**CF40 flange with weld tube**

**Who needs it and why**
- Builders of ultra-high-vacuum chambers in stainless steel need a port for gauges, valves, windows and feedthroughs.
- They weld the tube end into the chamber, setting the bolt-hole angle then, and bolt equipment to the flange.

**Must mate with**
- CF40 to ISO/TS 3669-2, with a copper gasket of 48.15 mm outside, 37 to 39 mm inside and 2 mm thick.
- Gasket recess 48.3 to 48.4 mm across; knife tip on 41.9 mm, 0.6 to 0.7 mm under the face; sealing slope 20 degrees.
- Six M6 bolts on a 58.7 mm circle, from stock sets 35 mm long. Some users fit 1/4-28 bolts.
- Flange 69.5 to 70 mm across and 12.5 to 13 mm thick.
- Chamber stub: tube of 40 x 1.5 mm, butt-welded.

**Targets**
- At most 70 mm from sealing face to weld end.
- At least 45 mm clear behind the flange, for bolts and spanners.
- Clear bore of at least 33 mm throughout.
- Working pressure down to 1e-12 mbar, with the atmosphere outside; leakage below 1e-10 mbar l/s.
- Service from -196 to 300 °C, bake-out included.
- Withstands 300 N sideways at the tube end with the flange bolted down.
- Withstands bolt tension of about 9 kN each with M6, and 15 kN each with 1/4-28.
- A leak at the closed gasket can be found from outside with helium, and a stuck gasket freed without touching the sealing edge.

**Volume**
- 2,000 a year.

**Maker**
- A vacuum-component firm with machining, sheet and tube work, welding, brazing and clean assembly. Outside suppliers cover forgings, castings, ceramics, heat treatment and plating.

**Design reasoning**

**What the joint and the vacuum ask for**

The standard settles the seal's main sizes. I have to choose how the flange and tube become one gas-tight body, and how to make a knife edge that survives welding, tightening and bake-out.

Three loads matter. The atmosphere presses on the tube with 0.1 MPa, which gives 0.1 x 20 / 1.5 = 1.3 MPa of hoop stress, so pressure doesn't size the wall. A side push of 300 N bends the joint between tube and flange. The bolts pull with 6 x 9 = 54 kN, or 90 kN with the inch bolts, outside the circle where the gasket pushes back. That tries to turn the flange ring into a cone, and it is the hard case.

At 1e-12 mbar any pocket that leaks slowly into the bore looks like a leak. So I allow no closed volume, and no plating, grease or rubber on the vacuum side. Both pieces are 304L. It welds to a stainless chamber, its low carbon protects the weld from corrosion, and it stays hard enough at 300 °C to bite copper. Aluminium would need a transition joint at the chamber.

**One piece or two, fixed or turning**

Turning the whole port from one bar would remove the weld. But a 70 mm bar 63 mm long weighs 1.9 kg and the finished port 0.32 kg, so about five sixths would become swarf. A turned flange with a drawn tube welded in wastes far less, and drawn tube already has the diameter and wall of the chamber stub.

A flange with a loose bolt ring would let the user turn the pattern after welding. The brief sets that angle at the chamber weld, so the ring would add a piece and a running gap for nothing. I keep the flange solid.

**Where the weld goes**

A weld round the outside is easy to reach, but leaves the gap between tube and flange open to the vacuum. Adding a second weld inside would shut gas into that gap. I therefore use one unbroken TIG weld inside the bore, and leave the outer crevice open to the air.

The tube drops into a socket 40.2 mm across and 8.1 mm deep, and sits on a shoulder 4.8 mm behind the sealing face. The flange bore below the shoulder is 37 mm, flush with the tube's bore, so the seam lies in a smooth wall and fuses without filler. A ledge standing 2.5 mm into the bore to carry a fillet weld would leave 32 mm, under the 33 mm asked. The seam is close enough to the face for a torch, with 3.6 mm of metal between it and the recess floor.

Drawn tube comes at 40 ±0.1 mm. With the socket held to JS9, about ±0.03 mm, the play runs from 0.07 to 0.33 mm. The largest tube still enters, and the smallest lies at most 0.17 mm off centre.

With the weld fused 1 mm deep, its ring of 37 to 39 mm has a section modulus of about 1,106 mm³. The side push gives 300 x 58.2 / 1,106 = 16 MPa. 

For the length I take 63 mm overall. That leaves 50 mm of tube behind the flange, and a 35 mm bolt with its 4 mm head needs 39 mm to go in from behind.

**Making the knife edge**

The tip lies 0.65 mm under the face on 41.9 mm, with a land 0.1 mm wide. When two faces meet, the tips are 1.3 mm apart, so each bites (2 - 1.3) / 2 = 0.35 mm into the copper. The 20 degree slope drives the copper outward towards the recess wall, which at 48.3 mm centres the gasket with 0.15 mm of play.

The slope would be about 1.8 mm deep at the wall if it ran on. I stop it at 1.55 mm in a flat nearly 0.7 mm wide, so that a small boring bar can work between slope and wall. The bitten gasket lies 1.0 mm deep, so the flat stays 0.55 mm clear of it. Inside, the edge drops steeply to a floor 1.2 mm deep.

Face, recess and knife are turned in one chucking, so they share an axis and the tool marks run round the seal, never across it. The square inside corners keep a 0.2 mm radius for the insert. The slope is finished to Ra 0.8 micron and its angle traced on a contour gauge.

**Getting helium in and the gasket out**

With the faces closed, hardly any gas from outside reaches the gasket's rim. A drilled radial hole would do, but would be long, thin and hard to wash. I mill two opposite slots, 1.5 mm wide and 1.4 mm deep, from the rim into the recess. The bitten gasket leaves a window 0.4 mm high in each, enough for helium or a thin pick. They start where the slope ends, so neither the cutter nor the pick needs to touch the sealing surface. The bolt holes straddle them.

**Bolting**

The holes are 6.6 mm, which passes M6 and 1/4 inch (6.35 mm). Washers of 12 mm clear the tube by over 3 mm, but overhang the rim by 0.6 mm, as the bolt circle and rim dictate.

I make the ring 12.9 mm thick, which with 0.1 mm either way just reaches the 13 mm allowed, since its bending stress falls with the square of the thickness. If the gasket takes all 54 kN, the lever from bolt circle to copper is about 7.9 mm and the ring moment 54,000 x 7.9 / 2π = 68,000 N mm. At a bolt hole, 8 mm of the section's width remains, about 220 mm³ before the recess is taken off. That is roughly 300 MPa, above the 200 MPa or so at which annealed 304L yields. At 90 kN it would be about 500 MPa. Once the faces touch, they take part of the load and the gasket sees less, but I can't put a firm number on that share. I would order the bar at 170 HB or harder, which isn't in the model yet, and users should stop tightening when the faces meet. Neither cures a ring that the sum puts past yield: the flange needs a stronger bar, still austenitic so that it stays tough at -196 °C, weldable to the tube without filler, its yield at 300 °C above 500 MPa by a margin to be worked out with the recess and the thinnest ring allowed. It will cost more and turn more slowly, and any softening beside the weld has to be tested.

**Shop route and assembly**

At 2,000 a year the flange comes from round bar on a CNC lathe. Forging dies don't pay, as every face is turned anyway. The first chucking makes the rim, back, socket and bore; the second makes the whole seal. A mill then drills the holes, chamfers both mouths and cuts the slots. The rim has 0.5 mm chamfers and a shallow groove round its middle.

The tube is sawn from precision-drawn stock, faced square at both ends, deburred and satin-polished outside. The deburring is only 0.1 mm outside and 0.05 mm inside, so 1.35 mm of the wall meets the shoulder when a 40 mm tube is centred. Pushed hard against the socket wall, it would ride up to 0.1 mm up the root radius and open the seam, so it must be centred before tacking.

There are no bought parts inside the product. The user adds gasket, bolts, nuts and washers.

Assembly runs in this order: inspect the edge and degrease both pieces; lay the flange on a clean pad and push the tube down to the shoulder; clamp it square and centred, turn the port over, shield the knife and tack inside; weld right round under argon; check the face for distortion; passivate, wash, dry, test with helium and cap.

**Check against the brief**

- CF40 seal: sizes met, with the recess held to 48.3 to 48.4 mm, the tip on 41.9 mm and 0.6 to 0.7 mm deep, and the slope at 20 degrees.
- Bolt pattern: met for M6, with 0.6 mm of play. Two flanges, two washers and a nut stack to about 34.2 mm, so the 35 mm bolts reach. A 1/4 inch bolt has only 0.25 mm of play in its hole, and two bolt circles at the general ±0.3 mm could lie 0.3 mm apart in radius, which would stop it. So no hole may be under 6.6 mm, and each is held within 0.1 mm of its true place. Facing holes in two such flanges are then at most 0.2 mm apart, which leaves the bolt 0.05 mm. With other makers' flanges that fit can still fail and is to be tested.
- Rim and thickness: met. The general tolerances of ±0.3 and ±0.2 mm would let some pieces miss the limits, so the rim is held to 69.5 to 69.8 mm and the thickness to 12.8 to 13 mm, which the lathe can do.
- Chamber stub: met, with a square 40 x 1.5 mm end.
- Length: met, 63 mm of the 70 allowed.
- Room behind the flange: met, 50 mm for the 45 asked.
- Clear bore: met at 37 mm nominal, 4 mm over the least allowed; the weld bead is checked on the piece.
- Vacuum and leakage: to be tested; every port is held to 1e-10 mbar l/s. For 1e-12 mbar, outgassing after bake-out has to be measured too.
- Atmosphere outside: met, 1.3 MPa in the tube, while 304L yields at about 100 MPa even at 300 °C. Elastic buckling would take about 20 MPa outside, not 0.1.
- Temperature: not met by the bolted ring. 304L stays tough at -196 °C, but its lower yield at 300 °C puts the ring further past its limit, so it needs the stronger bar; sealing through bake and cold cycles is to be tested.
- Side push: met, 16 MPa in the weld if it is fused 1 mm deep, against the same hot yield of 100 MPa.
- Bolt tension: not met in 304L by the hand sum, and still to be tested. The sum predicts some yielding at 9 kN a bolt and plainly more at 15 kN if the gasket takes everything. This is the weakest point of the design.
- Leak search: met, through the two slots. Each leaves a window 1.5 x 0.4 mm into the flat, which runs right round under the gasket's rim.
- Freeing a stuck gasket: to be tested, with a pick thin enough for the slots.
- Volume: 2,000 a year suits bar turning and drawn tube.

Two other weaknesses stay open. The outer crevice holds wash water and needs thorough drying, by a cycle still to be worked out. A nick across the knife edge scraps the whole port, so a cap that shields the edge must be chosen before release.

The model you see next still has a 304L flange. Please don't order ports from it until the stronger bar has been chosen and tested. That holds up release.

design.py (build123d, millimetres) builds the pieces and their assembly, and ends with product, the parts list, where each made piece names the folder of its shop programs. Its other words: joins: how the copies of a body hold; order: each copy with the way it comes from, and how far; part_of: the larger machine; yearly: how many are made in a year; spec: the ratings, loads, sizes and flows of such a product; tolerances: datums, sizes and fits that matter, by piece.

FILE: design.py
from math import radians, tan

from build123d import *


MATERIAL = "stainless steel 304L"
LENGTH = 63  # sealing face to free tube end
EDGE_BREAK = 0.2

# Tube: metric vacuum tube DN40, both ends square for welds without filler
TUBE_D = 40
TUBE_TOL = 0.1  # precision-drawn stock, either way on the diameter
TUBE_WALL = 1.5
BORE_D = TUBE_D - 2 * TUBE_WALL
DEBURR_OUTSIDE = 0.1
DEBURR_INSIDE = 0.05

# Flange: fixed DN40CF to ISO/TS 3669-2, for six M6 or 1/4-28 bolts
FLANGE_D = 69.5
FLANGE_T = 12.9  # 0.1 either way stays within the 13 allowed
RIM_CHAMFER = 0.5
GROOVE_R = 1.25
GROOVE_DEPTH = 0.3
GROOVE_Z = FLANGE_T / 2
BOLT_CIRCLE = 58.7
BOLT_COUNT = 6
BOLT_START = 180 / BOLT_COUNT  # the holes straddle the leak-test slots
BOLT_HOLE_D = 6.6
HOLE_CHAMFER = 0.3
BOLT_NEWTONS = 15000  # each, in the hardest case: 1/4-28 bolts at 18.4 N m; M6 at 10 N m gives about 9000

# Sealing face to ISO/TS 3669-2, for a CF40 copper gasket; depths from the face
RECESS_D = 48.3
RECESS_OVER = 0.1  # tolerance, upward only
FLOOR_DEPTH = 1.2
KNIFE_D = 41.9
KNIFE_DEPTH = 0.65
KNIFE_ANGLE = 20
TIP_LAND = 0.1
FLANK_D, SLOPE_D = KNIFE_D - TIP_LAND, KNIFE_D + TIP_LAND  # vacuum side and air side of the tip
TROUGH_DEPTH = 1.55  # the slope ends in a flat as wide as the tool, clear of the gasket
TROUGH_D = SLOPE_D + 2 * (TROUGH_DEPTH - KNIFE_DEPTH) / tan(radians(KNIFE_ANGLE))
ROOT_R = 0.2  # inside corners of trough, floor and socket

# Two opposite leak-test slots lead helium, or a pick, from the rim to behind the gasket
SLOT_W = 1.5
SLOT_DEPTH = 1.4  # the bitten gasket lies 1 deep

# Socket: centres the tube; its shoulder sets the length and carries the weld
SOCKET_D = TUBE_D + 0.2  # takes the largest stock tube
SHOULDER_Z = 4.8
TUBE_LENGTH = LENGTH - SHOULDER_Z


def make_flange():
    """Sealing face on z = 0, socket upward."""
    rim, bore, socket = FLANGE_D / 2, BORE_D / 2, SOCKET_D / 2
    wall, flank, slope, trough = RECESS_D / 2, FLANK_D / 2, SLOPE_D / 2, TROUGH_D / 2
    socket_mouth, socket_root = (socket, FLANGE_T), (socket, SHOULDER_Z)
    bore_mouth, flank_root = (bore, FLOOR_DEPTH), (flank, FLOOR_DEPTH)
    recess_mouth, wall_root = (wall, 0), (wall, TROUGH_DEPTH)
    with BuildPart() as flange:
        with BuildSketch(Plane.XZ):
            Polygon(recess_mouth, (rim, 0), (rim, FLANGE_T), socket_mouth, socket_root, (bore, SHOULDER_Z),
                    bore_mouth, flank_root, (flank, KNIFE_DEPTH), (slope, KNIFE_DEPTH), (trough, TROUGH_DEPTH),
                    wall_root, align=None)
            chamfer(vertices().group_by(Axis.X)[-1], RIM_CHAMFER)
            for mouth in (socket_mouth, bore_mouth, recess_mouth):
                chamfer(vertices().sort_by_distance(mouth)[0], EDGE_BREAK)
            for root in (socket_root, flank_root, wall_root):
                fillet(vertices().sort_by_distance(root)[0], ROOT_R)
            with Locations((rim - GROOVE_DEPTH + GROOVE_R, GROOVE_Z)):
                Circle(GROOVE_R, mode=Mode.SUBTRACT)
        revolve(axis=Axis.Z)

        # Bolt holes, chamfered at both mouths
        with PolarLocations(BOLT_CIRCLE / 2, BOLT_COUNT, BOLT_START):
            Hole(BOLT_HOLE_D / 2)
        chamfer(edges(Select.LAST).filter_by(GeomType.CIRCLE), HOLE_CHAMFER)

        # Leak-test slots with broken edges
        with BuildSketch(Plane.YZ.offset(trough)):
            Rectangle(SLOT_W, 2 * SLOT_DEPTH)
            RegularPolygon(SLOT_W / 2 + EDGE_BREAK, 4)
        slot = extrude(amount=rim - trough, mode=Mode.SUBTRACT)
        mirror(slot, Plane.YZ, mode=Mode.SUBTRACT)
    return flange.part


def make_tube():
    """Both ends alike."""
    with BuildPart() as tube:
        with BuildSketch():
            Circle(TUBE_D / 2)
            Circle(BORE_D / 2, mode=Mode.SUBTRACT)
        extrude(amount=TUBE_LENGTH)
        chamfer(edges().filter_by(GeomType.CIRCLE).group_by(SortBy.RADIUS)[-1], DEBURR_OUTSIDE)
        chamfer(edges().filter_by(GeomType.CIRCLE).group_by(SortBy.RADIUS)[0], DEBURR_INSIDE)
    return tube.part


if __name__ == "__main__":
    assembly = Compound(children=[
        Location((0, 0, 0)) * make_flange(),  # Flange-1
        Location((0, 0, SHOULDER_Z)) * make_tube(),  # Tube-1
    ])

product = {
    "name": "CF40 flange with weld tube",
    "yearly": 2000,
    "part_of": "ultra-high-vacuum chamber",
    "pieces": {
        "Flange": {"folder": "flange", "material": MATERIAL, "finish": "stainless steel"},
        "Tube": {"folder": "tube", "material": MATERIAL, "finish": "satin stainless steel"},
    },
    # One unbroken TIG weld in the bore, without filler, fused 1 deep or more and helium-tested to 1e-10 mbar l/s.
    # The crevice outside stays open to the air. The fused seam is not drawn
    "joins": [["Tube-1", "Flange-1", "weld"]],
    "order": [{"put": ["Flange-1"]}, {"put": ["Tube-1"], "from": [0, 0, 1], "travel": FLANGE_T}],
    "tolerances": {
        "Flange": {
            "general": "ISO 2768-mK",
            "datums": [[0, RECESS_D / 2 + 1, 0], [0, RECESS_D / 2, KNIFE_DEPTH]],
            "features": [
                {"at": [0, RECESS_D / 2, KNIFE_DEPTH], "size": [0, RECESS_OVER], "ra": 0.8},
                {"at": [0, FLANK_D / 2, KNIFE_DEPTH + ROOT_R], "size": [-0.05, 0.05], "position": 0.05, "ra": 0.8},
                {"at": [0, KNIFE_D / 2, KNIFE_DEPTH], "place": 0.05, "ra": 0.8},
                # The sealing slope: circular lay, its angle within 1 degree, traced on a contour gauge
                {"at": [0, (SLOPE_D + TROUGH_D) / 4, (KNIFE_DEPTH + TROUGH_DEPTH) / 2], "position": 0.05, "ra": 0.8},
                {"at": [0, SOCKET_D / 2, (SHOULDER_Z + FLANGE_T) / 2], "size": "JS9"},
                # Rim 69.5 to 69.8 on both sides of the groove; thickness 12.8 to 13
                {"at": [0, FLANGE_D / 2, GROOVE_Z / 2], "size": [0, 0.3]},
                {"at": [0, FLANGE_D / 2, GROOVE_Z * 1.5], "size": [0, 0.3]},
                {"at": [0, SOCKET_D / 2 + 1, FLANGE_T], "place": 0.1},
                # Bolt holes: never under size, each axis in a zone 0.2 across, so within 0.1 of its true place
                *[{"at": [bolt.position.X, bolt.position.Y + BOLT_HOLE_D / 2, FLANGE_T / 2],
                   "size": [0, 0.2], "position": 0.2}
                  for bolt in PolarLocations(BOLT_CIRCLE / 2, BOLT_COUNT, BOLT_START)],
            ],
        },
        "Tube": {
            "general": "ISO 2768-mK",
            "datums": [[0, (TUBE_D - TUBE_WALL) / 2, 0], [0, TUBE_D / 2, TUBE_LENGTH / 2]],
            "features": [{"at": [0, TUBE_D / 2, TUBE_LENGTH / 2], "size": [-TUBE_TOL, TUBE_TOL]}],
        },
    },
    "spec": {
        "size": [FLANGE_D, FLANGE_D, LENGTH],
        "grams": 320,
        "mates": [["Flange-1", "CF40 flange", [0, 0, 0], [0, 0, -1]],
                  ["Tube-1", f"weld end {TUBE_D}", [0, 0, LENGTH], [0, 0, 1]]],
        "vacuum": ["Flange-1", "Tube-1"],
        "wetted": ["Flange-1", "Tube-1"],
        "mbar": 1e-12,  # lowest working pressure
        "bar": 1,  # the atmosphere outside; not rated for overpressure
        "bake_c": 300,
        "range_c": [-196, 300],
        "celsius": [-196, 300],
        "flows": [{"of": "vacuum", "bar": 1, "in": [0, 0, LENGTH - 1], "out": [0, 0, FLOOR_DEPTH + 1], "bore": BORE_D}],
        "loads": [{"in": "Tube-1", "bar": 1},  # it acts from outside, on a vacuum within
                  *[{"on": "Flange-1", "newtons": BOLT_NEWTONS, "way": [0, 0, -1],
                     "at": [bolt.position.X, bolt.position.Y, FLANGE_T]}
                    for bolt in PolarLocations(BOLT_CIRCLE / 2, BOLT_COUNT, BOLT_START)]],
    },
}
